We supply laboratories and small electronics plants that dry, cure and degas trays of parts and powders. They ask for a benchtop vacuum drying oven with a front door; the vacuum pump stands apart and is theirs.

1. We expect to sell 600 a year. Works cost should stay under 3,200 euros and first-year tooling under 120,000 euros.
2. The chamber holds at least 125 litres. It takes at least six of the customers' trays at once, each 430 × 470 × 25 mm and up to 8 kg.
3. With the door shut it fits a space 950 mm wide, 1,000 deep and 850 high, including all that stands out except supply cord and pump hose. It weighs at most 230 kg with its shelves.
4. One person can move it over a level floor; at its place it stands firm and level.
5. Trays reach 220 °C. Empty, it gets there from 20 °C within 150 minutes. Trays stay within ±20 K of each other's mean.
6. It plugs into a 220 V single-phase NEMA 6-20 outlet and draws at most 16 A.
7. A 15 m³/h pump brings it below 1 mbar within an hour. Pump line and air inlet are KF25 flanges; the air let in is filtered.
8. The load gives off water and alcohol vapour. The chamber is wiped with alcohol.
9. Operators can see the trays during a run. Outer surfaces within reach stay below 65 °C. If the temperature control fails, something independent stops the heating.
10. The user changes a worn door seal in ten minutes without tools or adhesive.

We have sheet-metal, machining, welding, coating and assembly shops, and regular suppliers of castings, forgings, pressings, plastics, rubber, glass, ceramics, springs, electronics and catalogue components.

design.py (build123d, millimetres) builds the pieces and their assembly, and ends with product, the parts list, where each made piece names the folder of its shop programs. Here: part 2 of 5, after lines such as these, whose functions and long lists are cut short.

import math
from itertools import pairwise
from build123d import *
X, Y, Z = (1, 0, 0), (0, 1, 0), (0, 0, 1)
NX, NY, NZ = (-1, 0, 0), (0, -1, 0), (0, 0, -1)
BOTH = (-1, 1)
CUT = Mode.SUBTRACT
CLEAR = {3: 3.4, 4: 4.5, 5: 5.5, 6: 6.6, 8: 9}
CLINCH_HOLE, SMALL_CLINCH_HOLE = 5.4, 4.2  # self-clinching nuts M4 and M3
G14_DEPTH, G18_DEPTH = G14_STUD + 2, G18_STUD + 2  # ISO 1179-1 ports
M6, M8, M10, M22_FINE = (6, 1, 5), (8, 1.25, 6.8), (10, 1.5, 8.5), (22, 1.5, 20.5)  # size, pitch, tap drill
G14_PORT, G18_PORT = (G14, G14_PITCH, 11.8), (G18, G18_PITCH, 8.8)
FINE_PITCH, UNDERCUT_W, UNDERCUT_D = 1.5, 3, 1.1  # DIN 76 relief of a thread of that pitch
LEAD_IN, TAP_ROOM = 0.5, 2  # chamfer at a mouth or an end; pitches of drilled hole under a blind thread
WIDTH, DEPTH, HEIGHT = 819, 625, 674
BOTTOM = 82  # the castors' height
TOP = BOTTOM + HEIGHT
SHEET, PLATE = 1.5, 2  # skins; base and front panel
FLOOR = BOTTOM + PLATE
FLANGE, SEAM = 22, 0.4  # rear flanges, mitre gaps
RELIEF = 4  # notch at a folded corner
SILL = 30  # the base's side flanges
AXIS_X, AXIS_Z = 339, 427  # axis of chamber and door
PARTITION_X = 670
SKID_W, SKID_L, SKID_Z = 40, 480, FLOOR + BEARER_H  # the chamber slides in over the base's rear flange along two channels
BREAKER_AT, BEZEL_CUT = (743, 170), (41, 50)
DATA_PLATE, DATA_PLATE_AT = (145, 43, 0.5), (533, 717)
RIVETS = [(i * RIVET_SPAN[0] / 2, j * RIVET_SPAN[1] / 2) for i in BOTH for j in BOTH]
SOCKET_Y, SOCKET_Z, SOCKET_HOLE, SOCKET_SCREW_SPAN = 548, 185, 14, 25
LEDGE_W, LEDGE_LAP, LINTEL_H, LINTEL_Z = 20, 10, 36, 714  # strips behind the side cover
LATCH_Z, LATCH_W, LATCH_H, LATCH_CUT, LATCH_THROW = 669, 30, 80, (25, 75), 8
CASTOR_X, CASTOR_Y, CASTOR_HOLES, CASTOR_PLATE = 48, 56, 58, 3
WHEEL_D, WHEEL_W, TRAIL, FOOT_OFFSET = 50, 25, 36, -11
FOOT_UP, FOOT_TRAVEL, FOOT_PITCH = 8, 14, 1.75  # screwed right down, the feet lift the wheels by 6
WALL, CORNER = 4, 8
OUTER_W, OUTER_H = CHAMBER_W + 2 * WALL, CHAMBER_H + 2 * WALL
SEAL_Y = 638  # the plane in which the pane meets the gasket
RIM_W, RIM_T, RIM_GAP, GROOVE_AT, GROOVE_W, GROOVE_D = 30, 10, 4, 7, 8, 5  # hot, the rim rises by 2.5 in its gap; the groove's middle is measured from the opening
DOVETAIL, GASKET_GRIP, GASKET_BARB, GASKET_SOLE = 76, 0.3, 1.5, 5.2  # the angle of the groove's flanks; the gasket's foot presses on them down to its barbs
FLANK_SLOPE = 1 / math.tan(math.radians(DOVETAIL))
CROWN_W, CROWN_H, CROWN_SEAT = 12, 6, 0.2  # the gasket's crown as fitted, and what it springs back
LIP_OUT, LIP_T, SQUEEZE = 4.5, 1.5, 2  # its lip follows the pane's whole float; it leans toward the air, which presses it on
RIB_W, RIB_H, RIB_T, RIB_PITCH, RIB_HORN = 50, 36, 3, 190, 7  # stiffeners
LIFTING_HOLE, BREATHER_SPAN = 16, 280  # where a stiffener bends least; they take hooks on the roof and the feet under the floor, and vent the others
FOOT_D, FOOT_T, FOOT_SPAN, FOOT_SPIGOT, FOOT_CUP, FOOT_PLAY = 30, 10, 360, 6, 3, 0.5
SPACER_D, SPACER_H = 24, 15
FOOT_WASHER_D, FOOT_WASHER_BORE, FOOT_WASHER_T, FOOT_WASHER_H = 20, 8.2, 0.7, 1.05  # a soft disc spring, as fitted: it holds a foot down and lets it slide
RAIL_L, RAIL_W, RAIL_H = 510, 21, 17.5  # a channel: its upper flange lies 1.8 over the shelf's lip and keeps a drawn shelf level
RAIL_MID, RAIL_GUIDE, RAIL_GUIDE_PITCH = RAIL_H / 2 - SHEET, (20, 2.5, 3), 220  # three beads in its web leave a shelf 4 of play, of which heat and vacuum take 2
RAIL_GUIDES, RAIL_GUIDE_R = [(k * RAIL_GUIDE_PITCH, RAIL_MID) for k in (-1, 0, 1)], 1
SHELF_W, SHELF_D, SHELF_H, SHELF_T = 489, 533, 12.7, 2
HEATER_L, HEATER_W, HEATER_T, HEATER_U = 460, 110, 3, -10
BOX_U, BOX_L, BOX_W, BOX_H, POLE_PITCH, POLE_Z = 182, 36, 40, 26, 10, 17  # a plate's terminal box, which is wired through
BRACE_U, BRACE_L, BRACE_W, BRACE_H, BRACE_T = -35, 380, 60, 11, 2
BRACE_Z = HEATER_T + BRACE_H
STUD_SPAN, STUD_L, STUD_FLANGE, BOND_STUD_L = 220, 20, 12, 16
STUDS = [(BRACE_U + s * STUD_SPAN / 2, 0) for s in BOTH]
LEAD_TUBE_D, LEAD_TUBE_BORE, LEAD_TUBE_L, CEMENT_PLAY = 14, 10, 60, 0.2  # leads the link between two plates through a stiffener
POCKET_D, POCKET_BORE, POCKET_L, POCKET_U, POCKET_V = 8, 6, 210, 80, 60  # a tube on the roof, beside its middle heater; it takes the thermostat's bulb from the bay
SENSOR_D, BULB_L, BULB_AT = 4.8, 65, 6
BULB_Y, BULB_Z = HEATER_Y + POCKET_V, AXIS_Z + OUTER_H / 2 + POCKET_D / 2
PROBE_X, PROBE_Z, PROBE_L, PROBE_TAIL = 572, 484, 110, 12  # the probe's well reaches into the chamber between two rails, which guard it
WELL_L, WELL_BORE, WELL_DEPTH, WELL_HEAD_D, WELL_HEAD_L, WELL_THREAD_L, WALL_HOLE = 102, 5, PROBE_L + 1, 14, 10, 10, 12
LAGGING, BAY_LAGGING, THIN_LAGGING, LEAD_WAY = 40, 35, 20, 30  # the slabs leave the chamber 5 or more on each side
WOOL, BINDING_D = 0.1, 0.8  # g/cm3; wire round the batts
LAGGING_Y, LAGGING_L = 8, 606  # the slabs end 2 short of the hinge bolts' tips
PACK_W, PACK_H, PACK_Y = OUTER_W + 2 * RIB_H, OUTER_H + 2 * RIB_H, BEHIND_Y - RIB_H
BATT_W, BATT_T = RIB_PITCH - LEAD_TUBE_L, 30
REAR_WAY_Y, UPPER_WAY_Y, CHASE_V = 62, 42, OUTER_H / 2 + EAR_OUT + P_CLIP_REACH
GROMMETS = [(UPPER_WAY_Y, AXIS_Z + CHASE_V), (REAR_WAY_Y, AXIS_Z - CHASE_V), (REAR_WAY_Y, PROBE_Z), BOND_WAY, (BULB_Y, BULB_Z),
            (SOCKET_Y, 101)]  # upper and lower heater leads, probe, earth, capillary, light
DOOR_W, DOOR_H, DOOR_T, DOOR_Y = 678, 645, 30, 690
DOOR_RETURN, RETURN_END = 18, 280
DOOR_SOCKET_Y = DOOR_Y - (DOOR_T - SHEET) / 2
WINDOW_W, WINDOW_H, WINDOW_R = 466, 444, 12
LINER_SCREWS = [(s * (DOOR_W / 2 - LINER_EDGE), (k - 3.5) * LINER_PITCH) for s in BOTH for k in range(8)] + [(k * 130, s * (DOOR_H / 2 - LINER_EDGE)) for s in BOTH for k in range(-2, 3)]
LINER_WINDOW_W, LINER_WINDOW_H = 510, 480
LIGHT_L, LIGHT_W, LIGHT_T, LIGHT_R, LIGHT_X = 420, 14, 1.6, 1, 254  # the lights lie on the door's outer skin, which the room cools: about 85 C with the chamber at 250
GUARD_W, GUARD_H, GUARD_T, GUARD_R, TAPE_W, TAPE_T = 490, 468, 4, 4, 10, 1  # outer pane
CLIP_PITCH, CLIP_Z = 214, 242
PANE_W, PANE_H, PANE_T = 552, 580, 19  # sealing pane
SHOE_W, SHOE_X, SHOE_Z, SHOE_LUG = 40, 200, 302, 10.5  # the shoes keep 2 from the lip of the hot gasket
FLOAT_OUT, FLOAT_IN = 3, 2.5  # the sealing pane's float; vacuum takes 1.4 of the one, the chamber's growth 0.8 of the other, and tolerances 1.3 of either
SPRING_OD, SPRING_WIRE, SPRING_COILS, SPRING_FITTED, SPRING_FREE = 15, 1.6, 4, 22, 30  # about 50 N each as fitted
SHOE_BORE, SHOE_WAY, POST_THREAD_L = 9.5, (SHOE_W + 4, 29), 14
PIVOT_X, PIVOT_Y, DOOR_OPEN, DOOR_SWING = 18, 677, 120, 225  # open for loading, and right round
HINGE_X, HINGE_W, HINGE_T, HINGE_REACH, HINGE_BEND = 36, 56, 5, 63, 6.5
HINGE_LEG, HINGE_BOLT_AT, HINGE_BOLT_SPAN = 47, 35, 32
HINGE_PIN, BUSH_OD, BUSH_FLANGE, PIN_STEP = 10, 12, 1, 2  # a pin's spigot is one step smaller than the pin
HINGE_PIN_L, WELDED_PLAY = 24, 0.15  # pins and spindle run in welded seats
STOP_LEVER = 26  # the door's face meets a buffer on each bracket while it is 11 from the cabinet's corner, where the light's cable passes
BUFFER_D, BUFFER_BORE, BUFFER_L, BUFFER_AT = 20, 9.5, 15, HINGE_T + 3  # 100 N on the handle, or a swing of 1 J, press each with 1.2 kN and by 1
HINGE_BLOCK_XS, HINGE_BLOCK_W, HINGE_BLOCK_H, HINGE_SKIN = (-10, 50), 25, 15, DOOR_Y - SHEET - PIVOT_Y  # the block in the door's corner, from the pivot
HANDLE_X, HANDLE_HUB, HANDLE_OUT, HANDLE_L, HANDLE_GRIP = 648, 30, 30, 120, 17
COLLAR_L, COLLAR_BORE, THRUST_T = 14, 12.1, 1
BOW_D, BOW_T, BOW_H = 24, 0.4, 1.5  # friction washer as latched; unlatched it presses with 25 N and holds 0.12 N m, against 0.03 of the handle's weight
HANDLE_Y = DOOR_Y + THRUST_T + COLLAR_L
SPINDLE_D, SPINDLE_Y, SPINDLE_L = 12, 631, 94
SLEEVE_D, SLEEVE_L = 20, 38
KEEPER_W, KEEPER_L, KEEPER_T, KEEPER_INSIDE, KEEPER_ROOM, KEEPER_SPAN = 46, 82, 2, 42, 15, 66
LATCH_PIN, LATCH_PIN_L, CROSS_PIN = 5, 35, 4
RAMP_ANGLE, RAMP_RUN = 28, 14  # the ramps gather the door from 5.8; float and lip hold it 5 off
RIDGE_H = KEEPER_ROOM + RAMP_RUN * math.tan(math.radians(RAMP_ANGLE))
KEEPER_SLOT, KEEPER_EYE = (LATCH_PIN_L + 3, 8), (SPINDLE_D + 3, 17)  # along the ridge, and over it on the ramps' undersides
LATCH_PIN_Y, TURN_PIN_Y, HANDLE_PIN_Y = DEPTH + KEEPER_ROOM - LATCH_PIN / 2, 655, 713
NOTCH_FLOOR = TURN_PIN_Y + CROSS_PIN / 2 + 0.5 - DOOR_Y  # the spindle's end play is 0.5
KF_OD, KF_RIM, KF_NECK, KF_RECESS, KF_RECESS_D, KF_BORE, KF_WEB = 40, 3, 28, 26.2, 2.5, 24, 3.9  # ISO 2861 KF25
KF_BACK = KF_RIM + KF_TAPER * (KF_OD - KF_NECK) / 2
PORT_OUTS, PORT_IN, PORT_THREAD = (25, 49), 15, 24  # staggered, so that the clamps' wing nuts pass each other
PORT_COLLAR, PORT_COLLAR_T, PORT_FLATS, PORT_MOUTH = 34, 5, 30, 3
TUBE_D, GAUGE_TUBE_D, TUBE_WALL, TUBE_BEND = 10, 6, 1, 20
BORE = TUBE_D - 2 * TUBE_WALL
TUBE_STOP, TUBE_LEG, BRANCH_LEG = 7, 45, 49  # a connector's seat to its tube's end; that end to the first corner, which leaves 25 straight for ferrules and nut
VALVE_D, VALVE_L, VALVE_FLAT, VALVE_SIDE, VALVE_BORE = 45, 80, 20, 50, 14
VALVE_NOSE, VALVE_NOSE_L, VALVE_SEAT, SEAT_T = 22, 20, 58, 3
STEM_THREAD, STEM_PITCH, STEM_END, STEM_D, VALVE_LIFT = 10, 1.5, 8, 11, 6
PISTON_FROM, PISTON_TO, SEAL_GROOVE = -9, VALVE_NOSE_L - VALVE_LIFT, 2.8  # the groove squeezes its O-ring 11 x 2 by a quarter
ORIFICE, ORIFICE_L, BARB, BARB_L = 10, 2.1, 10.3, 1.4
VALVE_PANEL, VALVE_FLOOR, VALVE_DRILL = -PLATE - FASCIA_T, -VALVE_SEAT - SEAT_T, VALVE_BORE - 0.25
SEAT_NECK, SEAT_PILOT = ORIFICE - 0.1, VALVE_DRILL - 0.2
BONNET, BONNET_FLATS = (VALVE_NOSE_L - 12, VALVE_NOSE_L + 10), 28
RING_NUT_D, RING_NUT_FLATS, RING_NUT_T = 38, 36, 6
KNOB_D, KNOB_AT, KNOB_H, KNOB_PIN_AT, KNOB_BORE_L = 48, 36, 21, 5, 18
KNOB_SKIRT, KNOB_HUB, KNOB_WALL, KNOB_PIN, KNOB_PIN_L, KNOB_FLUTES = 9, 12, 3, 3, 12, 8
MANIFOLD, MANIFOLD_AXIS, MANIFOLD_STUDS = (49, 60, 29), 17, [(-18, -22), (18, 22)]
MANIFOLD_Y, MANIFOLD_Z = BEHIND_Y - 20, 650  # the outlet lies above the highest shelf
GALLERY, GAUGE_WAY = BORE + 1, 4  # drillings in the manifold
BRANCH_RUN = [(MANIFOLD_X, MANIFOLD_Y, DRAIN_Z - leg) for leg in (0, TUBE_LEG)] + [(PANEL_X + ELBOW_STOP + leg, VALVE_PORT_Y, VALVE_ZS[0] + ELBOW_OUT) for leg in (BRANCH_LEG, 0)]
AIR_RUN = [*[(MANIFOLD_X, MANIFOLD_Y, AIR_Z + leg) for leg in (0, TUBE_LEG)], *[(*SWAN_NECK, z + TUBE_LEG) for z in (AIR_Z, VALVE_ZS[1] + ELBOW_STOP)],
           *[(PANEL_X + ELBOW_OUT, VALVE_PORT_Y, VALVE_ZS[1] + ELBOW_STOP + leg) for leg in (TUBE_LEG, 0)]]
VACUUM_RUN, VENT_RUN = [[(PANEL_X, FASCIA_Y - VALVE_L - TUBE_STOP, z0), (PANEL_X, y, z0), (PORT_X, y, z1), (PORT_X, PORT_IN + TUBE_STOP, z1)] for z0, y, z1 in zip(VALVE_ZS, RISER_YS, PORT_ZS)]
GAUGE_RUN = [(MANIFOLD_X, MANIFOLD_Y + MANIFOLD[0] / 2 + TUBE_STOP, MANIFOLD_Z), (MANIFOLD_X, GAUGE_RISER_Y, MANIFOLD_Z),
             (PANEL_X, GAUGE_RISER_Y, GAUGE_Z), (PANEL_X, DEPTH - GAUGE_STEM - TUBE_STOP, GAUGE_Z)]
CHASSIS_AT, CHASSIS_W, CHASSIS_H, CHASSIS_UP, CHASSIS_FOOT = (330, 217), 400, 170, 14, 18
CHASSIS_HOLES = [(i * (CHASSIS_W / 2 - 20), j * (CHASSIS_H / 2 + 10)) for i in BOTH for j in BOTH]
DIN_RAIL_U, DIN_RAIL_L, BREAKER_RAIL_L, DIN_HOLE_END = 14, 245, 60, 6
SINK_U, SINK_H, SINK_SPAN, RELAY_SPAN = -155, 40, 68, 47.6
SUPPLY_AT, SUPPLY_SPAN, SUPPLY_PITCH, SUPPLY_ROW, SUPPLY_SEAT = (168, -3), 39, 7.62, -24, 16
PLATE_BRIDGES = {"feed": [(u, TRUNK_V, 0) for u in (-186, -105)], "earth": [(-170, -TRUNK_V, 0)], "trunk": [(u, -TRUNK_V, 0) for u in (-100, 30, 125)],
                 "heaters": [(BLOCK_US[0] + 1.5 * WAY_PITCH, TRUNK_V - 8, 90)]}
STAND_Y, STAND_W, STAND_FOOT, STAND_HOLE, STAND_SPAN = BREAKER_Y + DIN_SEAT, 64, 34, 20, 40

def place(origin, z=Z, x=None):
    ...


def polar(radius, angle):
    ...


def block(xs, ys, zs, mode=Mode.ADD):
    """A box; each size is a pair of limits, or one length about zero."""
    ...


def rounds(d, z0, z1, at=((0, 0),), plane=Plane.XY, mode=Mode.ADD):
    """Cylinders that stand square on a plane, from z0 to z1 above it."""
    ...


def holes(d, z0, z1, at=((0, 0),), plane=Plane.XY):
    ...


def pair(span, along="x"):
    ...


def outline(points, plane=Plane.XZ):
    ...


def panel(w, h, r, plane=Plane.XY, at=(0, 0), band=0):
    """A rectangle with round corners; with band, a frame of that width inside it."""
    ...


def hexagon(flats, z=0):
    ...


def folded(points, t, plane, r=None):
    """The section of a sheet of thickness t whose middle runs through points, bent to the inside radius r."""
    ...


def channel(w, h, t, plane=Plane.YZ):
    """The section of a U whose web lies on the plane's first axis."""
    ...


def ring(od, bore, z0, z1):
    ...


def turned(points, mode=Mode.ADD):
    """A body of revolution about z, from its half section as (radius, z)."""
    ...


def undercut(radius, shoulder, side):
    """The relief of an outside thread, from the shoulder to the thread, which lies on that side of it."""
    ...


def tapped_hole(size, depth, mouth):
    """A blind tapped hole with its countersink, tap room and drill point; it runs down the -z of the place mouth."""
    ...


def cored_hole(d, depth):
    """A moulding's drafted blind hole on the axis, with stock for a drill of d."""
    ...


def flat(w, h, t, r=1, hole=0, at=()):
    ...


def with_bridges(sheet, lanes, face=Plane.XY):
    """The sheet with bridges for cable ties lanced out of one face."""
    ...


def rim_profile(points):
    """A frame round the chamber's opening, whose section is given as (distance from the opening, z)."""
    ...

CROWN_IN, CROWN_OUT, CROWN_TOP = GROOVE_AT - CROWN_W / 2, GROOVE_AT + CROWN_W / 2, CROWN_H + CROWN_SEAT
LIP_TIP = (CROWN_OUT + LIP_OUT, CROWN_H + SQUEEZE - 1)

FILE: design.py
def make_door_gasket():
    # heat-stabilised for 250 C; its foot is thumbed dry into the dovetail, which it fills to 84%, and is peeled out by hand
    foot = [(GROOVE_W / 2 + GASKET_GRIP + FLANK_SLOPE * depth, -depth) for depth in (0, GASKET_BARB)] + [(GASKET_SOLE / 2, -GROOVE_D)]
    crown = [(CROWN_OUT - 1.2, 3.5), (CROWN_OUT - 1.7, CROWN_TOP), (CROWN_IN + 1, CROWN_TOP), (CROWN_IN, CROWN_TOP - 2), (CROWN_IN, 0)]
    lip = [(CROWN_OUT, 0), (CROWN_OUT, 3.5 - LIP_T), LIP_TIP, (LIP_TIP[0] - 0.5, CROWN_H + SQUEEZE), (LIP_TIP[0] - 1.2, CROWN_H + SQUEEZE), (CROWN_OUT - 0.3, 3.5)]
    return rim_profile(crown + [(GROOVE_AT - u, z) for u, z in foot] + [(GROOVE_AT + u, z) for u, z in foot[::-1]] + lip)


def stiffener(length):
    with BuildPart() as rib:
        extrude(channel(RIB_W, RIB_H, RIB_T), length / 2, both=True)
        holes(LEAD_TUBE_D + CEMENT_PLAY, -RIB_W, RIB_W, [(BOX_U, RIB_H - POLE_Z)], Plane.XZ)
    return rib.part


def make_side_stiffener():  # its folded and welded ends, and the horns on its flanges, carry the hoop's moment round the chamber's corners
    relief, end, corner = 2.5 * RIB_T, PACK_H / 2, OUTER_H / 2
    body = stiffener(PACK_H - 2 * relief)
    cheek = [(corner - RIB_HORN, relief), (end - RIB_T, relief), (end - RIB_T, RIB_H), (corner, RIB_H), (corner, RIB_H + RIB_HORN), (corner - RIB_HORN, RIB_H)]
    with BuildPart() as rib:
        add(body)
        extrude(channel(PACK_H, RIB_H, RIB_T, Plane.XZ), RIB_W / 2 - relief, both=True)
        for s in BOTH:
            block((s * (end - RIB_T), s * end), RIB_W - 2 * (RIB_T + SEAM), (relief, RIB_H))
            for j in BOTH:
                extrude(outline([(s * u, z) for u, z in cheek], Plane.XZ.offset(j * (RIB_W - RIB_T) / 2)), RIB_T / 2, both=True)
        holes(LIFTING_HOLE, 0, RIB_T, pair(BREATHER_SPAN))
    return rib.part


def make_cross_stiffener():
    body = stiffener(OUTER_W)
    with BuildPart() as rib:
        add(body)
        holes(LIFTING_HOLE, 0, RIB_T, pair(FOOT_SPAN))
    return rib.part


def make_chamber_foot():  # its spigot stands in the stiffener's web, and its cup takes the spacer
    r, bolt, spigot, cup = FOOT_D / 2, M8[0] / 2, (LIFTING_HOLE - FOOT_PLAY) / 2, (SPACER_D + FOOT_PLAY) / 2
    with BuildPart() as foot:
        turned([(bolt, -FOOT_SPIGOT), (spigot - LEAD_IN, -FOOT_SPIGOT), (spigot, LEAD_IN - FOOT_SPIGOT), (spigot, 0), (r, 0), (r, FOOT_T - LEAD_IN), (r - LEAD_IN, FOOT_T),
                (cup, FOOT_T), (cup, FOOT_T - FOOT_CUP), (bolt, FOOT_T - FOOT_CUP)])
    return foot.part


def make_chamber_washer():  # its rim bears on the bearer, and its bore's edge on the bolt's head
    rim, bore = FOOT_WASHER_D / 2, FOOT_WASHER_BORE / 2
    with BuildPart() as disc:
        turned([(rim, 0), (rim, FOOT_WASHER_T), (bore, FOOT_WASHER_H), (bore, FOOT_WASHER_H - FOOT_WASHER_T)])
    return disc.part


def plain_shelf_rail():
    with BuildPart() as rail:
        extrude(channel(RAIL_H, RAIL_W, SHEET, Plane((0, 0, RAIL_MID), x_dir=Z, z_dir=Y)), RAIL_L / 2, both=True)
    return rail.part


def make_shelf_rail():  # the shelf slides on z = 0; the web lies on the heated wall, and a pair passes about 1.1 W/K to its shelf
    (length, width, height), plain = RAIL_GUIDE, plain_shelf_rail()
    with BuildPart() as bead:
        extrude(panel(length + 2 * height, width + 2 * height, RAIL_GUIDE_R + height, Plane.YZ), height, taper=45)
    with BuildPart() as rail:
        add(plain)
        for x, mode in ((SHEET, Mode.ADD), (0, CUT)):
            with Locations(*[(x, *at) for at in RAIL_GUIDES]):
                add(bead.part, mode=mode)
    return rail.part


def make_shelf():
    corner = 2.5 * SHELF_T
    with BuildPart() as shelf:
        extrude(channel(SHELF_W, SHELF_H, SHELF_T, Plane.XZ), SHELF_D / 2 - corner, both=True)
        extrude(channel(SHELF_D, SHELF_H, SHELF_T, Plane.YZ), SHELF_W / 2 - corner, both=True)
    return shelf.part


def make_bulb_pocket():
    return ring(POCKET_D, POCKET_BORE, 0, POCKET_L)


def make_probe_well():  # its shoulder lies on z = 0, behind the chamber; it is shut to the vacuum, so the probe needs no seal
    stem, spigot, head, tip = POCKET_D / 2, (WALL_HOLE - 0.2) / 2, WELL_HEAD_D / 2, -WALL - WELL_L
    with BuildPart() as well:
        turned([(0, tip), (stem - LEAD_IN, tip), (stem, tip + LEAD_IN), (stem, -WALL), (spigot, -WALL), (spigot, 0), (head, 0), (head, WELL_HEAD_L - LEAD_IN), (head - LEAD_IN, WELL_HEAD_L), (0, WELL_HEAD_L)])
        tapped_hole(M6, WELL_THREAD_L, Pos(0, 0, WELL_HEAD_L))
        holes(WELL_BORE, WELL_HEAD_L - WELL_DEPTH, WELL_HEAD_L)
    return well.part


# Heaters. A plate gives 200 W at 220 V, or 0.4 W/cm2, so that even across 0.3 of air it runs only 30 K over its wall

def make_heater_brace():  # two sprung nuts of 300 N press its legs on the plate, at 110 MPa under each; wide holes let it grow
    with BuildPart() as brace:
        extrude(channel(BRACE_W, BRACE_H, BRACE_T), BRACE_L / 2, both=True)
        holes(CLEAR[6], 0, BRACE_T, pair(STUD_SPAN))
    return brace.part


# Insulation: soft batts of stone wool lie over the heaters, flush with the stiffeners, and routed boards line the cabinet.
# The edge round the chamber's back stays open for the leads

def lagging(w, h, t):
    with BuildPart() as slab:
        block(w, h, (0, t))
    return slab.part


LINED_XS = (SHEET + LAGGING, PARTITION_X - BAY_LAGGING)  # the side slabs' inner faces
LINED_X, LINED_W = sum(LINED_XS) / 2, LINED_XS[1] - LINED_XS[0] - 1.5
LINED_ZS = (SKID_Z + THIN_LAGGING, TOP - SHEET - THIN_LAGGING)
SIDE_LAGGING_H = TOP - 2 * SHEET - BOTTOM - SILL
LAGGING_MID = (LAGGING_Y + LAGGING_L / 2, BOTTOM + SILL + SIDE_LAGGING_H / 2)
RIVET_RELIEF = (12, 3, [(LAGGING_MID[0] - DATA_PLATE_AT[0] + u, DATA_PLATE_AT[1] - LAGGING_MID[1] + v) for u, v in RIVETS])  # diameter, depth and places


def make_hinge_side_insulation():  # its upper face lies on the hood, and is relieved for the data plate's rivets
    d, depth, places = RIVET_RELIEF
    with BuildPart() as slab:
        block(LAGGING_L, SIDE_LAGGING_H, (0, LAGGING))
        with BuildSketch(), Locations((LAGGING_MID[0] - SOCKET_Y, -SIDE_LAGGING_H / 2)):  # way for the light's socket and leads
            SlotCenterToCenter(2 * (SOCKET_Z - BOTTOM - SILL) + SOCKET_SCREW_SPAN, LEAD_WAY, rotation=90)
        extrude(amount=LAGGING, mode=CUT)
        holes(d, LAGGING - depth, LAGGING, places)
    return slab.part


def make_bay_side_insulation():
    ways = GROMMETS[1:-1] + [(MANIFOLD_Y, MANIFOLD_Z)]
    with BuildPart() as slab:
        block(LAGGING_L, SIDE_LAGGING_H, (0, BAY_LAGGING))
        holes(LEAD_WAY, 0, BAY_LAGGING, [(y - LAGGING_MID[0], z - LAGGING_MID[1]) for y, z in ways])
        with BuildSketch(), Locations(((UPPER_WAY_Y + REAR_WAY_Y) / 2 - LAGGING_MID[0], GROMMETS[0][1] - LAGGING_MID[1])):  # the upper leads cross it at a slant
            SlotCenterToCenter(REAR_WAY_Y - UPPER_WAY_Y, LEAD_WAY)
        extrude(amount=BAY_LAGGING, mode=CUT)
    return slab.part


def make_top_insulation():
    return lagging(LINED_W, LAGGING_L, THIN_LAGGING)


def make_floor_insulation():
    with BuildPart() as slab:
        block(LINED_W, LAGGING_L, (0, THIN_LAGGING))
        with BuildSketch(), Locations((AXIS_X - LINED_X, -LAGGING_L / 2)), GridLocations(FOOT_SPAN, 0, 2, 1):  # slots for the skids
            RectangleRounded(SKID_W + 2, 2 * SKID_L, 10)
        extrude(amount=THIN_LAGGING, mode=CUT)
    return slab.part


def make_back_insulation():
    return lagging(LINED_W, LINED_ZS[1] - LINED_ZS[0] - 2, LAGGING)


def batt(us):
    """A strip with one notch, for the terminal box and its wires, and with the dents that brace and nuts press into it."""
    with BuildPart() as pad:
        block(us, BATT_W, (RIB_H - BATT_T, RIB_H))
        with Locations((BOX_U, 0)):
            block(BOX_L, BATT_W, (0, BOX_H), CUT)
        with Locations((BRACE_U, 0)):
            block(BRACE_L, BRACE_W, (0, BRACE_Z), CUT)
        holes(10, 0, STUD_L, STUDS)
    return pad.part


def make_side_insulation_batt():  # a nick in its edge passes the bulb's pocket
    strip, nick = batt(PACK_H), POCKET_D + 2
    with BuildPart() as pad:
        add(strip)
        with Locations((AXIS_Z - BULB_Z, POCKET_V)):
            block(nick, nick, (0, RIB_H), CUT)
    return pad.part


def make_deck_insulation_batt():
    return batt(PACK_W - 2 * BATT_T)


def make_back_insulation_batt():  # stops short of outlet, probe and earth stud
    return batt((-OUTER_W / 2, HEATER_U + HEATER_L / 2))


def make_binding_wire():  # tied round each ring of four batts
    with BuildPart() as wire:
        with BuildSketch(Plane.XZ), Locations(((PACK_W + BINDING_D) / 2, 0)):
            Circle(BINDING_D / 2)
        sweep(path=panel(PACK_W + BINDING_D, PACK_H + BINDING_D, 2 * BINDING_D).wire())
    return wire.part


# Door. Pan and liner have their origin in the middle of the door's front face.

def shoe_ways(depth):
    """Openings for the pane's shoes in a sheet that lies so deep behind the door's face."""
    with Locations(Plane.XZ.offset(depth)), GridLocations(2 * SHOE_X, 2 * (SHOE_Z - 5), 2, 2):
        Box(*SHOE_WAY, 2 * SHEET, mode=CUT)


def make_door_pan():
    m, back = SHEET / 2, SHEET - DOOR_T
    x, z = DOOR_W / 2, DOOR_H / 2

    def section(half):
        side = [(half - DOOR_RETURN, back + m), (half - m, back + m), (half - m, -m)]
        return side + [(-u, v) for u, v in side[::-1]]

    with BuildPart() as pan:
        extrude(folded([(v, u) for u, v in section(z)], SHEET, Plane.YZ), x - RELIEF, both=True)
        for s in BOTH:  # the upper and lower returns stop short, for the brake's punch; the corners, welded and ground, are drawn open as folded
            block((s * RETURN_END, s * x), (back, back + RELIEF), DOOR_H, CUT)
            block((s * (x - SHEET), s * x), (back + RELIEF, -RELIEF), DOOR_H)
            for j in BOTH:
                block((s * (RETURN_END + SHEET), s * (x - SHEET - SEAM)), (back, -RELIEF), (j * (z - SHEET), j * z))
        extrude(folded(section(x), SHEET, Plane.XY), z - RELIEF, both=True)
        extrude(panel(WINDOW_W, WINDOW_H, WINDOW_R, Plane.XZ), SHEET, mode=CUT)
        holes(SLEEVE_D - 3.8, 0, SHEET, [(HANDLE_X - AXIS_X, 0)], Plane.XZ)
        holes(2.7, -back - SHEET, -back, LINER_SCREWS, Plane.XZ)
        shoe_ways(-back)
        holes(BUSH_OD + 0.2, -z, z, [(PIVOT_X - AXIS_X, PIVOT_Y - DOOR_Y)])
        socket = (DOOR_SOCKET_Y - DOOR_Y, SOCKET_Z - AXIS_Z)
        holes(SOCKET_HOLE, -x, SHEET - x, [socket], Plane.YZ)
        holes(SMALL_CLINCH_HOLE, -x, SHEET - x, [(socket[0], socket[1] + u) for u, _ in pair(SOCKET_SCREW_SPAN)], Plane.YZ)
    return pan.part


def make_door_liner():
    with BuildPart() as liner:
        extrude(panel(DOOR_W - 4, DOOR_H - 4, 2, Plane.XZ.offset(DOOR_T)), -SHEET)
        extrude(panel(LINER_WINDOW_W, LINER_WINDOW_H, WINDOW_R, Plane.XZ.offset(DOOR_T)), -SHEET, mode=CUT)
        shoe_ways(DOOR_T)
        holes(4, DOOR_T - SHEET, DOOR_T, LINER_SCREWS, Plane.XZ)
        holes(SLEEVE_D + 1, DOOR_T - SHEET, DOOR_T, [(HANDLE_X - AXIS_X, 0)], Plane.XZ)
    return liner.part


def make_light_board():
    return flat(LIGHT_L, LIGHT_W, LIGHT_T, LIGHT_R)


def make_glazing_gasket():
    with BuildPart() as tape:
        extrude(panel(GUARD_W, GUARD_H, GUARD_R, band=TAPE_W), TAPE_T)
    return tape.part


# The shoes are bonded on the pane in the jig that also places the door's posts, so the glass doesn't set their pitch: each has EDGE_PLAY to spare.
# A pad's ribs give for glass that is 1 too thick, and the adhesive fills up for glass that is 1 too thin.
PANE_LAP, PAD_T, PAD_RIB, PAD_RIBS, EDGE_PLAY, JAW_T, SHOE_HEEL = 6, 1, 2, 6, 1.5, 2, 8
PANE_EDGE = PANE_H / 2 - SHOE_Z  # in a shoe, from its screw
PANE_FACES = (JAW_T + PAD_RIB + PAD_T, JAW_T + PAD_RIB + PAD_T + PANE_T)  # from the shoe's spring seat
SHOE_SEAT, SHOE_WEB = DOOR_Y - SHEET - SEAL_Y - PANE_FACES[1], PANE_EDGE + PAD_T + EDGE_PLAY  # that seat, from the door's skin; the floor of the jaws
SHOE_SECTION = [(PANE_EDGE - PANE_LAP, 0), (SHOE_HEEL, 0), (SHOE_HEEL, SHOE_LUG), (SHOE_WEB + JAW_T, SHOE_LUG), (SHOE_WEB + JAW_T, PANE_FACES[1] + PAD_T + JAW_T),
                (PANE_EDGE - PANE_LAP, PANE_FACES[1] + PAD_T + JAW_T), (PANE_EDGE - PANE_LAP, PANE_FACES[1] + PAD_T), (SHOE_WEB, PANE_FACES[1] + PAD_T),
                (SHOE_WEB, JAW_T), (PANE_EDGE - PANE_LAP, JAW_T)]


def make_pane_shoe():
    with BuildPart() as shoe:
        extrude(outline(SHOE_SECTION, Plane.YZ), SHOE_W / 2, both=True)
        holes(SHOE_BORE, 0, SHOE_LUG)
    return shoe.part


def make_shoe_pad():
    near, far = PANE_FACES
    with BuildPart() as pad:
        block(SHOE_W, (PANE_EDGE - PANE_LAP, PANE_EDGE + PAD_T), (near - PAD_T, far + PAD_T))
        block(SHOE_W, (PANE_EDGE - PANE_LAP, PANE_EDGE), (near, far), CUT)
        with GridLocations(SHOE_W / PAD_RIBS, 0, PAD_RIBS, 1):
            block(3 * PAD_T, (PANE_EDGE - PANE_LAP, PANE_EDGE + PAD_T), (JAW_T, near - PAD_T))
    return pad.part


POST_L = SHOE_SEAT - FLOAT_IN


def make_spring_post():
    seat = SHOE_SEAT - SPRING_FITTED
    with BuildPart() as post:
        turned([(0, 0), (9, 0), (9, seat - LEAD_IN), (9 - LEAD_IN, seat), (5.5, seat), (5.5, POST_L - LEAD_IN), (5.5 - LEAD_IN, POST_L), (0, POST_L)])
        tapped_hole(M6, POST_THREAD_L, Pos(0, 0, POST_L))
    return post.part


def make_pane_spring():
    return ring(SPRING_OD, SPRING_OD - 2 * SPRING_WIRE, 0, SPRING_FITTED)


HINGE_PIVOT = (PIVOT_X - HINGE_X, PIVOT_Y - DEPTH)
HINGE_STOP = tuple(map(sum, zip(HINGE_PIVOT, polar(STOP_LEVER, DOOR_SWING), polar(DOOR_Y - PIVOT_Y + BUFFER_D / 2, DOOR_SWING + 90))))


def hinge_bracket(up):
    """An angle whose arm's outer face is z = 0 and whose leg points up (1) or down (-1) on the front panel."""
    m = HINGE_T / 2
    with BuildPart() as bracket:
        extrude(folded([(m, up * HINGE_LEG), (m, up * m), (HINGE_REACH, up * m)], HINGE_T, Plane.YZ, HINGE_BEND), HINGE_W / 2, both=True)
        fillet(bracket.edges().filter_by(Axis.Z).group_by(Axis.Y)[-1], 4)
        holes(CLEAR[6], -HINGE_T, 0, [(u, up * HINGE_BOLT_AT) for u, _ in pair(HINGE_BOLT_SPAN)], Plane.XZ)
        holes(HINGE_PIN - PIN_STEP, 0, up * HINGE_T, [HINGE_PIVOT, HINGE_STOP])
    return bracket.part


def make_upper_hinge_bracket():
    return hinge_bracket(-1)


def make_lower_hinge_bracket():
    return hinge_bracket(1)


def make_hinge_pin():  # its spigot is plug welded in the bracket and ground flush; the one that carries a buffer is welded round its shoulder too
    r, spigot = (HINGE_PIN - WELDED_PLAY) / 2, (HINGE_PIN - PIN_STEP - 0.04) / 2
    with BuildPart() as peg:
        turned([(0, 0), (spigot - 0.3, 0), (spigot, 0.3), (spigot, HINGE_T), (r, HINGE_T), (r, HINGE_PIN_L - 1), (r - 1, HINGE_PIN_L), (0, HINGE_PIN_L)])
    return peg.part

def make_hinge_block():  # lies on the door's skin and flange; it holds the bush, and backs the skin where the buffer meets it
    with BuildPart() as bar:
        block(HINGE_BLOCK_XS, (HINGE_SKIN - HINGE_BLOCK_W, HINGE_SKIN), HINGE_BLOCK_H)
        chamfer(bar.edges().filter_by(Axis.X).group_by(Axis.Y)[-1], SHEET)
        Hole(BUSH_OD / 2)
    return bar.part


HANDLE_UNDER = [(-HANDLE_HUB / 2 + 1, 0), (-HANDLE_HUB / 2 - 1, HANDLE_OUT - HANDLE_GRIP), (-HANDLE_L - 30, HANDLE_OUT - HANDLE_GRIP + 5)]
HANDLE_PIN_AT, HANDLE_BORE_L = HANDLE_PIN_Y - HANDLE_Y, SPINDLE_Y + SPINDLE_L - HANDLE_Y + 4


def finger_room():
    """The room between the handle's grip and the door, seen from the side."""
    with BuildSketch(Plane.YZ) as room:
        Polygon(*HANDLE_UNDER, (HANDLE_UNDER[-1][0], 0), align=None)
        fillet(room.vertices().sort_by_distance((*HANDLE_UNDER[1], 0))[0], 10)
    return room.sketch


def handle_moulding():
    r, tip = HANDLE_HUB / 2, HANDLE_HUB / 2 - 2
    with BuildPart() as handle:
        with BuildSketch() as plan:
            Polygon((-tip, -HANDLE_L), (tip, -HANDLE_L), (r, r), (-r, r), align=None)
            fillet(plan.vertices().group_by(Axis.Y)[-1], r - 2)
            fillet(plan.vertices().group_by(Axis.Y)[0], tip - 4)
        extrude(amount=HANDLE_OUT, taper=1)
        fillet(handle.edges().group_by(Axis.Z)[-1], 5)
        extrude(finger_room(), HANDLE_HUB, both=True, mode=CUT)
        with BuildPart(mode=CUT) as cores:  # the grip is cored out from behind
            with BuildSketch():
                with Locations((0, -HANDLE_L / 2 - 3.5)), GridLocations(0, 35.5, 1, 3):
                    RectangleRounded(2 * tip - 8, 33, 5)
            extrude(amount=HANDLE_OUT - 5, taper=1.5)
            fillet(cores.edges().group_by(Axis.Z)[-1], 2)
        cored_hole(SPINDLE_D, HANDLE_BORE_L)
    return handle.part


def make_handle():
    moulding = handle_moulding()
    with BuildPart() as handle:
        add(moulding)
        holes(SPINDLE_D, 0, HANDLE_BORE_L)
        holes(CROSS_PIN, -HANDLE_HUB, HANDLE_HUB, [(0, HANDLE_PIN_AT)], Plane.YZ)
    return handle.part


def make_handle_collar():
    r, bore, recess = HANDLE_HUB / 2, COLLAR_BORE / 2, BOW_D / 2 + 0.3
    with BuildPart() as collar:
        turned([(bore, BOW_H), (recess, BOW_H), (recess, 0), (r, 0), (r, COLLAR_L - LEAD_IN), (r - LEAD_IN, COLLAR_L), (bore, COLLAR_L)])
    return collar.part


def make_latch_spindle():
    with BuildPart() as spindle:
        rounds(SPINDLE_D - WELDED_PLAY, 0, SPINDLE_L)
        chamfer(spindle.edges().filter_by(GeomType.CIRCLE), 1)
        holes(LATCH_PIN, -SPINDLE_D, SPINDLE_D, [(0, LATCH_PIN_Y - SPINDLE_Y)], Plane.XZ)
        holes(CROSS_PIN, -SPINDLE_D, SPINDLE_D, [(0, TURN_PIN_Y - SPINDLE_Y)], Plane.XZ)
        holes(CROSS_PIN, -SPINDLE_D, SPINDLE_D, [(0, HANDLE_PIN_Y - SPINDLE_Y)], Plane.YZ)
    return spindle.part


def make_latch_sleeve():  # the notch gives the spindle's pin a quarter turn
    r, bore = SLEEVE_D / 2, SPINDLE_D / 2
    with BuildPart() as sleeve:
        turned([(bore, -SLEEVE_L), (r, -SLEEVE_L), (r, -SHEET), (r - 2, -SHEET), (r - 2, 0), (bore + LEAD_IN, 0), (bore, -LEAD_IN)])
        block((-CROSS_PIN / 2, SLEEVE_D), (-SLEEVE_D, CROSS_PIN / 2), (-SLEEVE_L, NOTCH_FLOOR), CUT)
    return sleeve.part


def plain_latch_keeper():
    m, leg, slope = KEEPER_T / 2, (KEEPER_INSIDE + KEEPER_T) / 2, math.radians(RAMP_ANGLE)
    side = [(KEEPER_L / 2, m), (leg, m), (leg, KEEPER_ROOM + m), (RAMP_RUN + m * math.tan(slope / 2), KEEPER_ROOM + m)]
    with BuildPart() as keeper:
        extrude(folded([*side, (0, RIDGE_H + m / math.cos(slope)), *[(-v, z) for v, z in side[::-1]]], KEEPER_T, Plane.YZ), KEEPER_W / 2, both=True)
        tips = keeper.edges().filter_by(Axis.Z).group_by(Axis.Y)
        fillet(tips[0] + tips[-1], 4)
        holes(CLEAR[5], 0, KEEPER_T, pair(KEEPER_SPAN, "y"))
    return keeper.part


def keeper_opening(plane, stretch=0):
    """The way for spindle and latch pin; stretch: what the ridge's bend adds to it in the flat."""
    with BuildSketch(plane) as opening:
        for along, over in (KEEPER_SLOT, KEEPER_EYE):
            Rectangle(along, over + stretch)
        fillet(opening.vertices(), KEEPER_T / 2)
    return opening.sketch


def make_latch_keeper():  # a bridge with a gabled roof: the latch pin enters by the slot in its ridge and climbs the ramps to the flats beside them
    plain = plain_latch_keeper()
    with BuildPart() as keeper:
        add(plain)
        for s in BOTH:
            extrude(keeper_opening(Plane(Location((0, 0, RIDGE_H), (s * RAMP_ANGLE, 0, 0))).offset(-KEEPER_T / 2)), 2 * KEEPER_T, mode=CUT)
    return keeper.part


# Vacuum circuit. A valve's pieces, except its knob, have z = 0 on the fascia and are drawn shut.

def make_valve_body():  # an angle valve: the side port leads to the chamber, the end port to the rear of the bay
    r, nose, bore = VALVE_D / 2, VALVE_NOSE / 2, VALVE_BORE / 2
    with BuildPart() as body:
        turned([(0, -VALVE_L), (r - 1, -VALVE_L), (r, 1 - VALVE_L), (r, VALVE_PANEL - LEAD_IN), (r - LEAD_IN, VALVE_PANEL), *undercut(nose, VALVE_PANEL, 1),
                (nose, VALVE_NOSE_L - 1), (nose - 1, VALVE_NOSE_L), (0, VALVE_NOSE_L)])
        holes(VALVE_DRILL, VALVE_FLOOR, VALVE_NOSE_L)
        turned([(0, VALVE_FLOOR + 0.6), (bore, VALVE_FLOOR + 0.6), (bore, VALVE_NOSE_L - 2), (bore + 0.7, VALVE_NOSE_L), (0, VALVE_NOSE_L)], CUT)  # reamed, with a lead-in for the O-ring
        block(VALVE_D, (VALVE_FLAT, r), (-VALVE_L, VALVE_PANEL), CUT)
        holes(ORIFICE, -VALVE_L, 0)
        tapped_hole(G14_PORT, G14_DEPTH, place((0, 0, -VALVE_L), NZ))
        tapped_hole(G14_PORT, G14_DEPTH, place((0, VALVE_FLAT, -VALVE_SIDE), Y))
        holes(G14_PORT[2], -r, 0, [(0, -VALVE_SIDE)], Plane.XZ)
    return body.part


def make_valve_seat():  # pressed in with 0.08 of interference, until its barb snaps out behind the orifice
    r, neck, barb, catch = (VALVE_BORE + 0.08) / 2, SEAT_NECK / 2, BARB / 2, VALVE_FLOOR - ORIFICE_L
    tip, pilot = catch - BARB_L, SEAT_PILOT / 2
    with BuildPart() as seat:
        turned([(BORE / 2, tip), (barb - LEAD_IN, tip), (barb, tip + LEAD_IN), (barb, catch), (neck, catch), (neck, VALVE_FLOOR),
                (pilot, VALVE_FLOOR), (pilot, VALVE_FLOOR + 1), (r, VALVE_FLOOR + 1), (r, -VALVE_SEAT), (BORE / 2, -VALVE_SEAT)])
    return seat.part


def make_valve_stem():  # needle, sealing face, shank, piston with its O-ring, thread and knob seat
    shank, piston, screw, end = STEM_D / 2, VALVE_BORE / 2 - 0.05, STEM_THREAD / 2, (STEM_END - 0.1) / 2
    top = KNOB_AT + KNOB_BORE_L - 3.5
    with BuildPart() as stem:
        turned([(0, -VALVE_SEAT - 4), (1.5, -VALVE_SEAT - 4), (BORE / 2, -VALVE_SEAT), (shank, -VALVE_SEAT), (shank, PISTON_FROM - 3), (piston, PISTON_FROM),
                (piston, -SEAL_GROOVE / 2), (shank, -SEAL_GROOVE / 2), (shank, SEAL_GROOVE / 2), (piston, SEAL_GROOVE / 2), (piston, PISTON_TO), *undercut(screw, PISTON_TO, 1),
                (screw, KNOB_AT - 1), (end, KNOB_AT), (end, top - LEAD_IN), (end - LEAD_IN, top), (0, top)])
        holes(KNOB_PIN, -STEM_END, STEM_END, [(0, KNOB_AT + KNOB_PIN_AT)], Plane.YZ)
    return stem.part


def make_valve_bonnet():  # drawn tight on the nose's end to 25 N m with thread lock, against a hand's 3 N m at the knob
    low, high = BONNET
    nose = VALVE_NOSE / 2
    with BuildPart() as bonnet:
        turned([(0, low), (BONNET_FLATS / 2 - LEAD_IN, low), (16.5, low + 1.5), (16.5, high - 3), (11, high), (0, high)])
        extrude(hexagon(BONNET_FLATS, low), high - low, mode=Mode.INTERSECT)
        turned([(0, low), (nose + LEAD_IN, low), (nose, low + LEAD_IN), (nose, VALVE_NOSE_L), (0, VALVE_NOSE_L)], CUT)
        holes(VALVE_NOSE + 0.5, VALVE_NOSE_L - UNDERCUT_W, VALVE_NOSE_L)
        turned([(0, low), (STEM_THREAD / 2, low), (STEM_THREAD / 2, high - LEAD_IN), (STEM_THREAD / 2 + LEAD_IN, high), (0, high)], CUT)
    return bonnet.part


def make_valve_ring_nut():
    r, nose = RING_NUT_D / 2, VALVE_NOSE / 2
    with BuildPart() as nut:
        turned([(nose, 0), (r, 0), (r, RING_NUT_T - 1.5), (r - 1.5, RING_NUT_T), (nose + LEAD_IN, RING_NUT_T), (nose, RING_NUT_T - LEAD_IN)])
        block(RING_NUT_FLATS, RING_NUT_D, (0, RING_NUT_T), Mode.INTERSECT)
    return nut.part


def fluted(inset):
    """The knob's head, with its side and its top set in by so much."""
    edge = Plane.XY.offset(KNOB_SKIRT)
    with BuildPart() as head:
        with BuildSketch(edge) as plan:
            Circle(KNOB_D / 2 - inset)
            with PolarLocations(KNOB_D / 2 + 2.5, KNOB_FLUTES, 180 / KNOB_FLUTES):
                Circle(4.5 + inset, mode=CUT)
            fillet([v for v in plan.vertices() if abs(v.Y) > 1], 6 - inset)
        extrude(amount=KNOB_H - KNOB_SKIRT - inset)
        draft(head.faces().filter_by(GeomType.CYLINDER), edge, 1.5)
        fillet(head.edges().group_by(Axis.Z)[-1], 1.5 * KNOB_WALL - inset)
    return head.part


def knob_moulding():
    hub, under, head, room = KNOB_HUB / 2, KNOB_H - KNOB_WALL, fluted(0), fluted(KNOB_WALL)
    with BuildPart() as knob:
        add(head)
        add(room, mode=CUT)
        turned([(0, 0), (hub, 0), (hub + 0.2, under), (0, under)])
        fillet([e for e in knob.edges(Select.LAST).filter_by(GeomType.CIRCLE) if e.center().Z > KNOB_SKIRT], KNOB_WALL / 4)
        cored_hole(STEM_END, KNOB_BORE_L)
    return knob.part


def make_valve_knob():
    moulding = knob_moulding()
    with BuildPart() as knob:
        add(moulding)
        holes(STEM_END, 0, KNOB_BORE_L)
        holes(KNOB_PIN, -KNOB_HUB, KNOB_HUB, [(0, KNOB_PIN_AT)], Plane.YZ)
    return knob.part


def kf_flange(face, way):
    """Half section of a KF25 flange whose face lies at z = face and looks along way, from the neck round to the bore."""
    return [(r, face - way * depth) for r, depth in ((KF_NECK / 2, KF_BACK), (KF_OD / 2, KF_RIM), (KF_OD / 2, 0), (KF_RECESS / 2, 0), (KF_RECESS / 2, KF_RECESS_D), (KF_BORE / 2, KF_RECESS_D))]


def bulkhead_port(out):  # ISO 2861 KF25
    t, collar = PORT_THREAD / 2, PORT_COLLAR / 2
    with BuildPart() as port:
        turned([(BORE / 2, -PORT_IN), (t - 1, -PORT_IN), (t, 1 - PORT_IN), *undercut(t, 0, -1)[::-1], (collar, 0), (collar, PORT_COLLAR_T), (KF_NECK / 2, PORT_COLLAR_T),
                *kf_flange(out, 1), (KF_BORE / 2, out - PORT_MOUTH), (BORE / 2, out - PORT_MOUTH - (KF_BORE - BORE) / 2)])
        tapped_hole(G14_PORT, G14_DEPTH, place((0, 0, -PORT_IN), NZ))
        for s in BOTH:  # spanner flats
            block((s * PORT_FLATS / 2, s * collar), KF_OD, (0, PORT_COLLAR_T), CUT)
    return port.part


def make_vacuum_port():
    return bulkhead_port(PORT_OUTS[0])


def make_vent_port():
    return bulkhead_port(PORT_OUTS[1])


def make_manifold():  # the chamber behind, the pump below, the vent above, the gauge at the side
    w, h, t = MANIFOLD
    axis = [(0, MANIFOLD_AXIS)]
    with BuildPart() as manifold:
        block(w, h, (0, t))
        holes(GALLERY, -h / 2, h / 2, axis, Plane.XZ)
        holes(BORE, 0, MANIFOLD_AXIS)
        holes(GAUGE_WAY, 0, w / 2, axis, Plane.YZ)
        for mouth in (place((0, 0, 0), NZ), place((0, h / 2, MANIFOLD_AXIS), Y), place((0, -h / 2, MANIFOLD_AXIS), NY)):
            tapped_hole(G14_PORT, G14_DEPTH, mouth)
        tapped_hole(G18_PORT, G18_DEPTH, place((w / 2, 0, MANIFOLD_AXIS), X))
        holes(CLEAR[4], 0, t, MANIFOLD_STUDS)
    return manifold.part


def tube(run, d):
    """A bent tube, with its origin at its first end."""
    points = [Vector(p) - Vector(run[0]) for p in run]
    with BuildPart() as pipe:
        with BuildLine() as path:
            FilletPolyline(*points, radius=TUBE_BEND)
        with BuildSketch(Plane((0, 0, 0), z_dir=points[1])):
            Circle(d / 2)
            Circle(d / 2 - TUBE_WALL, mode=CUT)
        sweep(path=path.wire())
    return pipe.part


def make_branch_tube():
    return tube(BRANCH_RUN, TUBE_D)


def make_air_tube():
    return tube(AIR_RUN, TUBE_D)


def make_vacuum_tube():
    return tube(VACUUM_RUN, TUBE_D)


def make_vent_tube():
    return tube(VENT_RUN, TUBE_D)


def make_gauge_tube():
    return tube(GAUGE_RUN, GAUGE_TUBE_D)


# Carriers of the electrics

RAIL_HOLES = [(DIN_RAIL_U + u, 0) for u, _ in pair(DIN_RAIL_L - 2 * DIN_HOLE_END)]
SINK_HOLES = [(SINK_U + u, 0) for u, _ in pair(SINK_SPAN)]
SUPPLY_HOLES = [(SUPPLY_AT[0], SUPPLY_AT[1] + u) for u, _ in pair(SUPPLY_SPAN)]
BREAKER_RAIL_HOLES = pair(BREAKER_RAIL_L - 2 * DIN_HOLE_END)


def plain_mounting_plate():
    m, edge = SHEET / 2, (CHASSIS_H - SHEET) / 2
    side = [(CHASSIS_H / 2 + CHASSIS_FOOT, m - CHASSIS_UP), (edge, m - CHASSIS_UP), (edge, -m)]
    with BuildPart() as plate:
        extrude(folded(side + [(-u, v) for u, v in side[::-1]], SHEET, Plane.YZ), CHASSIS_W / 2, both=True)
        holes(CLEAR[5], -CHASSIS_UP, 0, CHASSIS_HOLES)
        holes(CLINCH_HOLE, -SHEET, 0, RAIL_HOLES + SINK_HOLES)
        holes(CLEAR[3], -SHEET, 0, SUPPLY_HOLES)
    return plate.part


def make_mounting_plate():
    return with_bridges(plain_mounting_plate(), PLATE_BRIDGES)


def make_breaker_stand():
    m, rail = PLATE / 2, BREAKER_AT[1] - FLOOR
    with BuildPart() as stand:
        extrude(folded([(m, rail + 20), (m, m), (STAND_FOOT, m)], PLATE, Plane.YZ), STAND_W / 2, both=True)
        holes(CLEAR[4], 0, PLATE, [(u, STAND_HOLE) for u, _ in pair(STAND_SPAN)])
        holes(CLINCH_HOLE, -PLATE, 0, [(u, rail) for u, _ in BREAKER_RAIL_HOLES], Plane.XZ)
    return stand.part


# Bought units, to their catalogue sizes

def make_castor_plate():
    with BuildPart() as plate:
        extrude(panel(73, 73, 7, Plane.XY.offset(BOTTOM)), -CASTOR_PLATE)
        rounds(56, 76, BOTTOM - CASTOR_PLATE)  # ball race
        rounds(8, 66, 76)
        with Locations((0, 0, BOTTOM)), GridLocations(CASTOR_HOLES, CASTOR_HOLES, 2, 2):
            Hole(CLEAR[6] / 2)
    return plate.part


def make_castor_body():
    foot, axle, boss = [(FOOT_OFFSET, 0)], [(TRAIL, WHEEL_D / 2)], 10
    with BuildPart() as fork:
        with BuildSketch(Plane.XZ) as cheek:
            Polygon((10, 22), (TRAIL + boss - 0.5, 22), (TRAIL + 5, 54), (24, 70), (15, 76), (10, 76), align=None)
            fillet([v for v in cheek.vertices() if 50 < v.Y < 75], 14)
        extrude(amount=24, both=True)
        extrude(outline([(-22.5, 22), (22.5, 22), (19, 76), (-19, 76)], Plane.YZ), 2 * TRAIL, mode=Mode.INTERSECT)
        fillet([e for e in fork.edges() if abs(e.center().Y) > 15 and e.center().X > 15 and e.center().Z > 23], 4)
    with BuildPart() as rib:  # before the thumbwheel
        with BuildSketch(Plane.XZ) as side:
            Polygon((-20, 31), (-20, 64.5), (-43.5, 61.5), (-46.5, 44), (-45.8, 31), align=None)
            fillet(side.vertices().sort_by(Axis.Y)[-2], 5)
        extrude(amount=10, both=True)
        fillet([e for e in rib.edges().filter_by(Plane.XZ) if e.center().X < -30 and e.center().Z > 32], 1.5)
    with BuildPart() as body:
        with BuildSketch(Plane.XY.offset(22)) as plan:
            with Locations(*foot):
                Circle(34.5)
            Rectangle(TRAIL - 2, 41, align=(Align.MIN, Align.CENTER))
            fillet([v for v in plan.vertices() if 0 < v.X < TRAIL - 3], 16)
        extrude(amount=21.5)
        fillet(body.edges().group_by(Axis.Z)[0] + body.edges().group_by(Axis.Z)[-1], 2)
        with BuildPart() as hub:
            rounds(2 * boss, -28, 28, axle, Plane.XZ)
            fillet(hub.edges().filter_by(GeomType.CIRCLE), 2.5)
        with BuildSketch(Plane.XZ) as head:
            Polygon((0, 59), (27, 59), (31.5, 68), (31.5, 76), (0, 76), align=None)
            fillet(head.vertices().sort_by_distance((31.5, 68, 0))[0], 10)
        revolve(axis=Axis.Z)
        add([fork.part, rib.part])
        holes(57, 15, 59, foot)
        holes(WHEEL_D + 4, -WHEEL_W / 2 - 1, WHEEL_W / 2 + 1, axle, Plane.XZ)
        for s in BOTH:
            holes(12, s * 26.5, s * 28, axle, Plane.XZ)
        rounds(8, -27.5, 27.5, axle, Plane.XZ)
        holes(8.1, 65.5, 76)
        holes(18.1, 59, 63.5, foot)
        holes(12.1, 59, 72, foot)
    return body.part


def make_castor_wheel():
    with BuildPart() as wheel:
        Cylinder(WHEEL_D / 2, WHEEL_W)
        fillet(wheel.edges().filter_by(GeomType.CIRCLE), 7)
        Cylinder(8, WHEEL_W + 1.6)
        Hole(4.05)
    return wheel.part


def make_castor_thumbwheel():
    with BuildPart() as wheel:
        with BuildSketch(Plane.XY.offset(46)) as rim:
            Circle(25)
            with PolarLocations(27.5, 12):
                Circle(5, mode=CUT)
            fillet(rim.vertices(), 2)
        extrude(amount=13)
        rounds(18, 59, 63)
        holes(12, 46, 63)
    return wheel.part


def make_castor_foot():
    with BuildPart() as foot:
        turned([(0, FOOT_UP), (22.5, FOOT_UP), (24, 20), (22, 22), (22, 40), (12, 46), (6, 46), (6, 72), (0, 72)])
        fillet(foot.edges().group_by(Axis.Z)[0], 3)
    return foot.part


def make_cover_latch():
    w, h = LATCH_CUT[0] - 0.2, LATCH_CUT[1] - 0.2
    with BuildPart() as case:
        extrude(panel(LATCH_W, LATCH_H, 3), 2)
        chamfer(case.edges().group_by(Axis.Z)[-1], 0.8)
        extrude(outline([(-h / 2, 0), (-h / 2, -2), (3 - h / 2, -10), (h / 2, -10), (h / 2, 0)], Plane.YZ), w / 2, both=True)
        for s in BOTH:  # catches
            extrude(outline([(s * w / 2, -SHEET), (s * (w / 2 + 0.6), -SHEET), (s * w / 2, -6)]), 8, both=True)
        block(20, (-32, 32), (-8, 2), CUT)
        block(14.2, (30, 40), (-6.1, -2.9), CUT)
    return case.part


def make_cover_latch_bolt():
    with BuildPart() as bolt:
        block(19.8, (LATCH_THROW - 32, 32), (-8, 1))
        block(14, (32, LINTEL_Z - LATCH_Z + 6), (-6, -2 * SHEET))
        block(15, (-14, 20), (-5, 1), CUT)
        block(19.8, (LATCH_THROW - 32, -16), (1, 5))  # finger grip
    return bolt.part


def make_heating_plate():  # z = 0 lies on the wall
    with BuildPart() as plate:
        extrude(panel(HEATER_L, HEATER_W, 2, at=(HEATER_U, 0)), HEATER_T)
        holes(STUD_FLANGE + 2, 0, HEATER_T, STUDS)
    return plate.part


def make_heater_terminal():  # the plate's closed porcelain box, with two poles
    with BuildPart() as box:
        extrude(panel(BOX_L, BOX_W, 3, Plane.XY.offset(HEATER_T), (BOX_U, 0)), BOX_H - HEATER_T)
        fillet(box.edges().group_by(Axis.Z)[-1], 2)
        for s in BOTH:
            holes(5.5, s * 4, s * BOX_W / 2, [(BOX_U + u, POLE_Z) for u, _ in pair(POLE_PITCH)], Plane.XZ)
        with Locations((BOX_U, 0, BOX_H)), GridLocations(POLE_PITCH, BOX_W / 2, 2, 2):  # wells of the clamp screws
            Hole(2.5, 4)
    return box.part


def make_temperature_probe():
    with BuildPart() as probe:
        extrude(hexagon(8), 6)
        rounds(M6[0], -8, 0)
        rounds(SENSOR_D, -PROBE_L, PROBE_TAIL)
    return probe.part


def make_pane_clip():
    step = TAPE_T + GUARD_T
    with BuildPart() as clip:
        with BuildSketch():
            with Locations((0, -7)):
                SlotOverall(29, 14, rotation=90)
        extrude(amount=step + 3)
        block(14, (-30, GUARD_H / 2 + 1 - CLIP_Z), (0, step), CUT)
        holes(CLEAR[4], 0, step + 3)
        holes(10.5, 0, 1.2)
    return clip.part


def make_friction_washer():
    r = BOW_D / 2
    with BuildPart() as washer:
        with BuildSketch(Plane.XZ):
            with BuildLine():
                for z in (0, BOW_T):
                    ThreePointArc((-r, z + BOW_H - BOW_T), (0, z), (r, z + BOW_H - BOW_T))
                for s in BOTH:
                    Line((s * r, BOW_H - BOW_T), (s * r, BOW_H))
            make_face()
        extrude(amount=BOW_D, both=True)
        rounds(BOW_D - 0.1, -BOW_T, 2 * BOW_H, mode=Mode.INTERSECT)
        holes(SPINDLE_D + 0.5, -BOW_T, BOW_H)
    return washer.part


def make_hinge_bush():
    with BuildPart() as bush:
        rounds(18, -BUSH_FLANGE, 0)
        rounds(BUSH_OD, 0, 16)
        holes(HINGE_PIN + 0.06, -BUSH_FLANGE, 16)
    return bush.part


def connector(d, thread, stud, flats):
    """A twin-ferrule tube connector that seats on z = 0."""
    with BuildPart() as body:
        rounds(thread, -stud, 0)
        extrude(hexagon(flats), 6)
        rounds(d + 5, 6, 10)
        extrude(hexagon(flats, 10), 12)
        holes(d - 2 * TUBE_WALL, -stud, TUBE_STOP)
        holes(d, TUBE_STOP, 22)
    return body.part
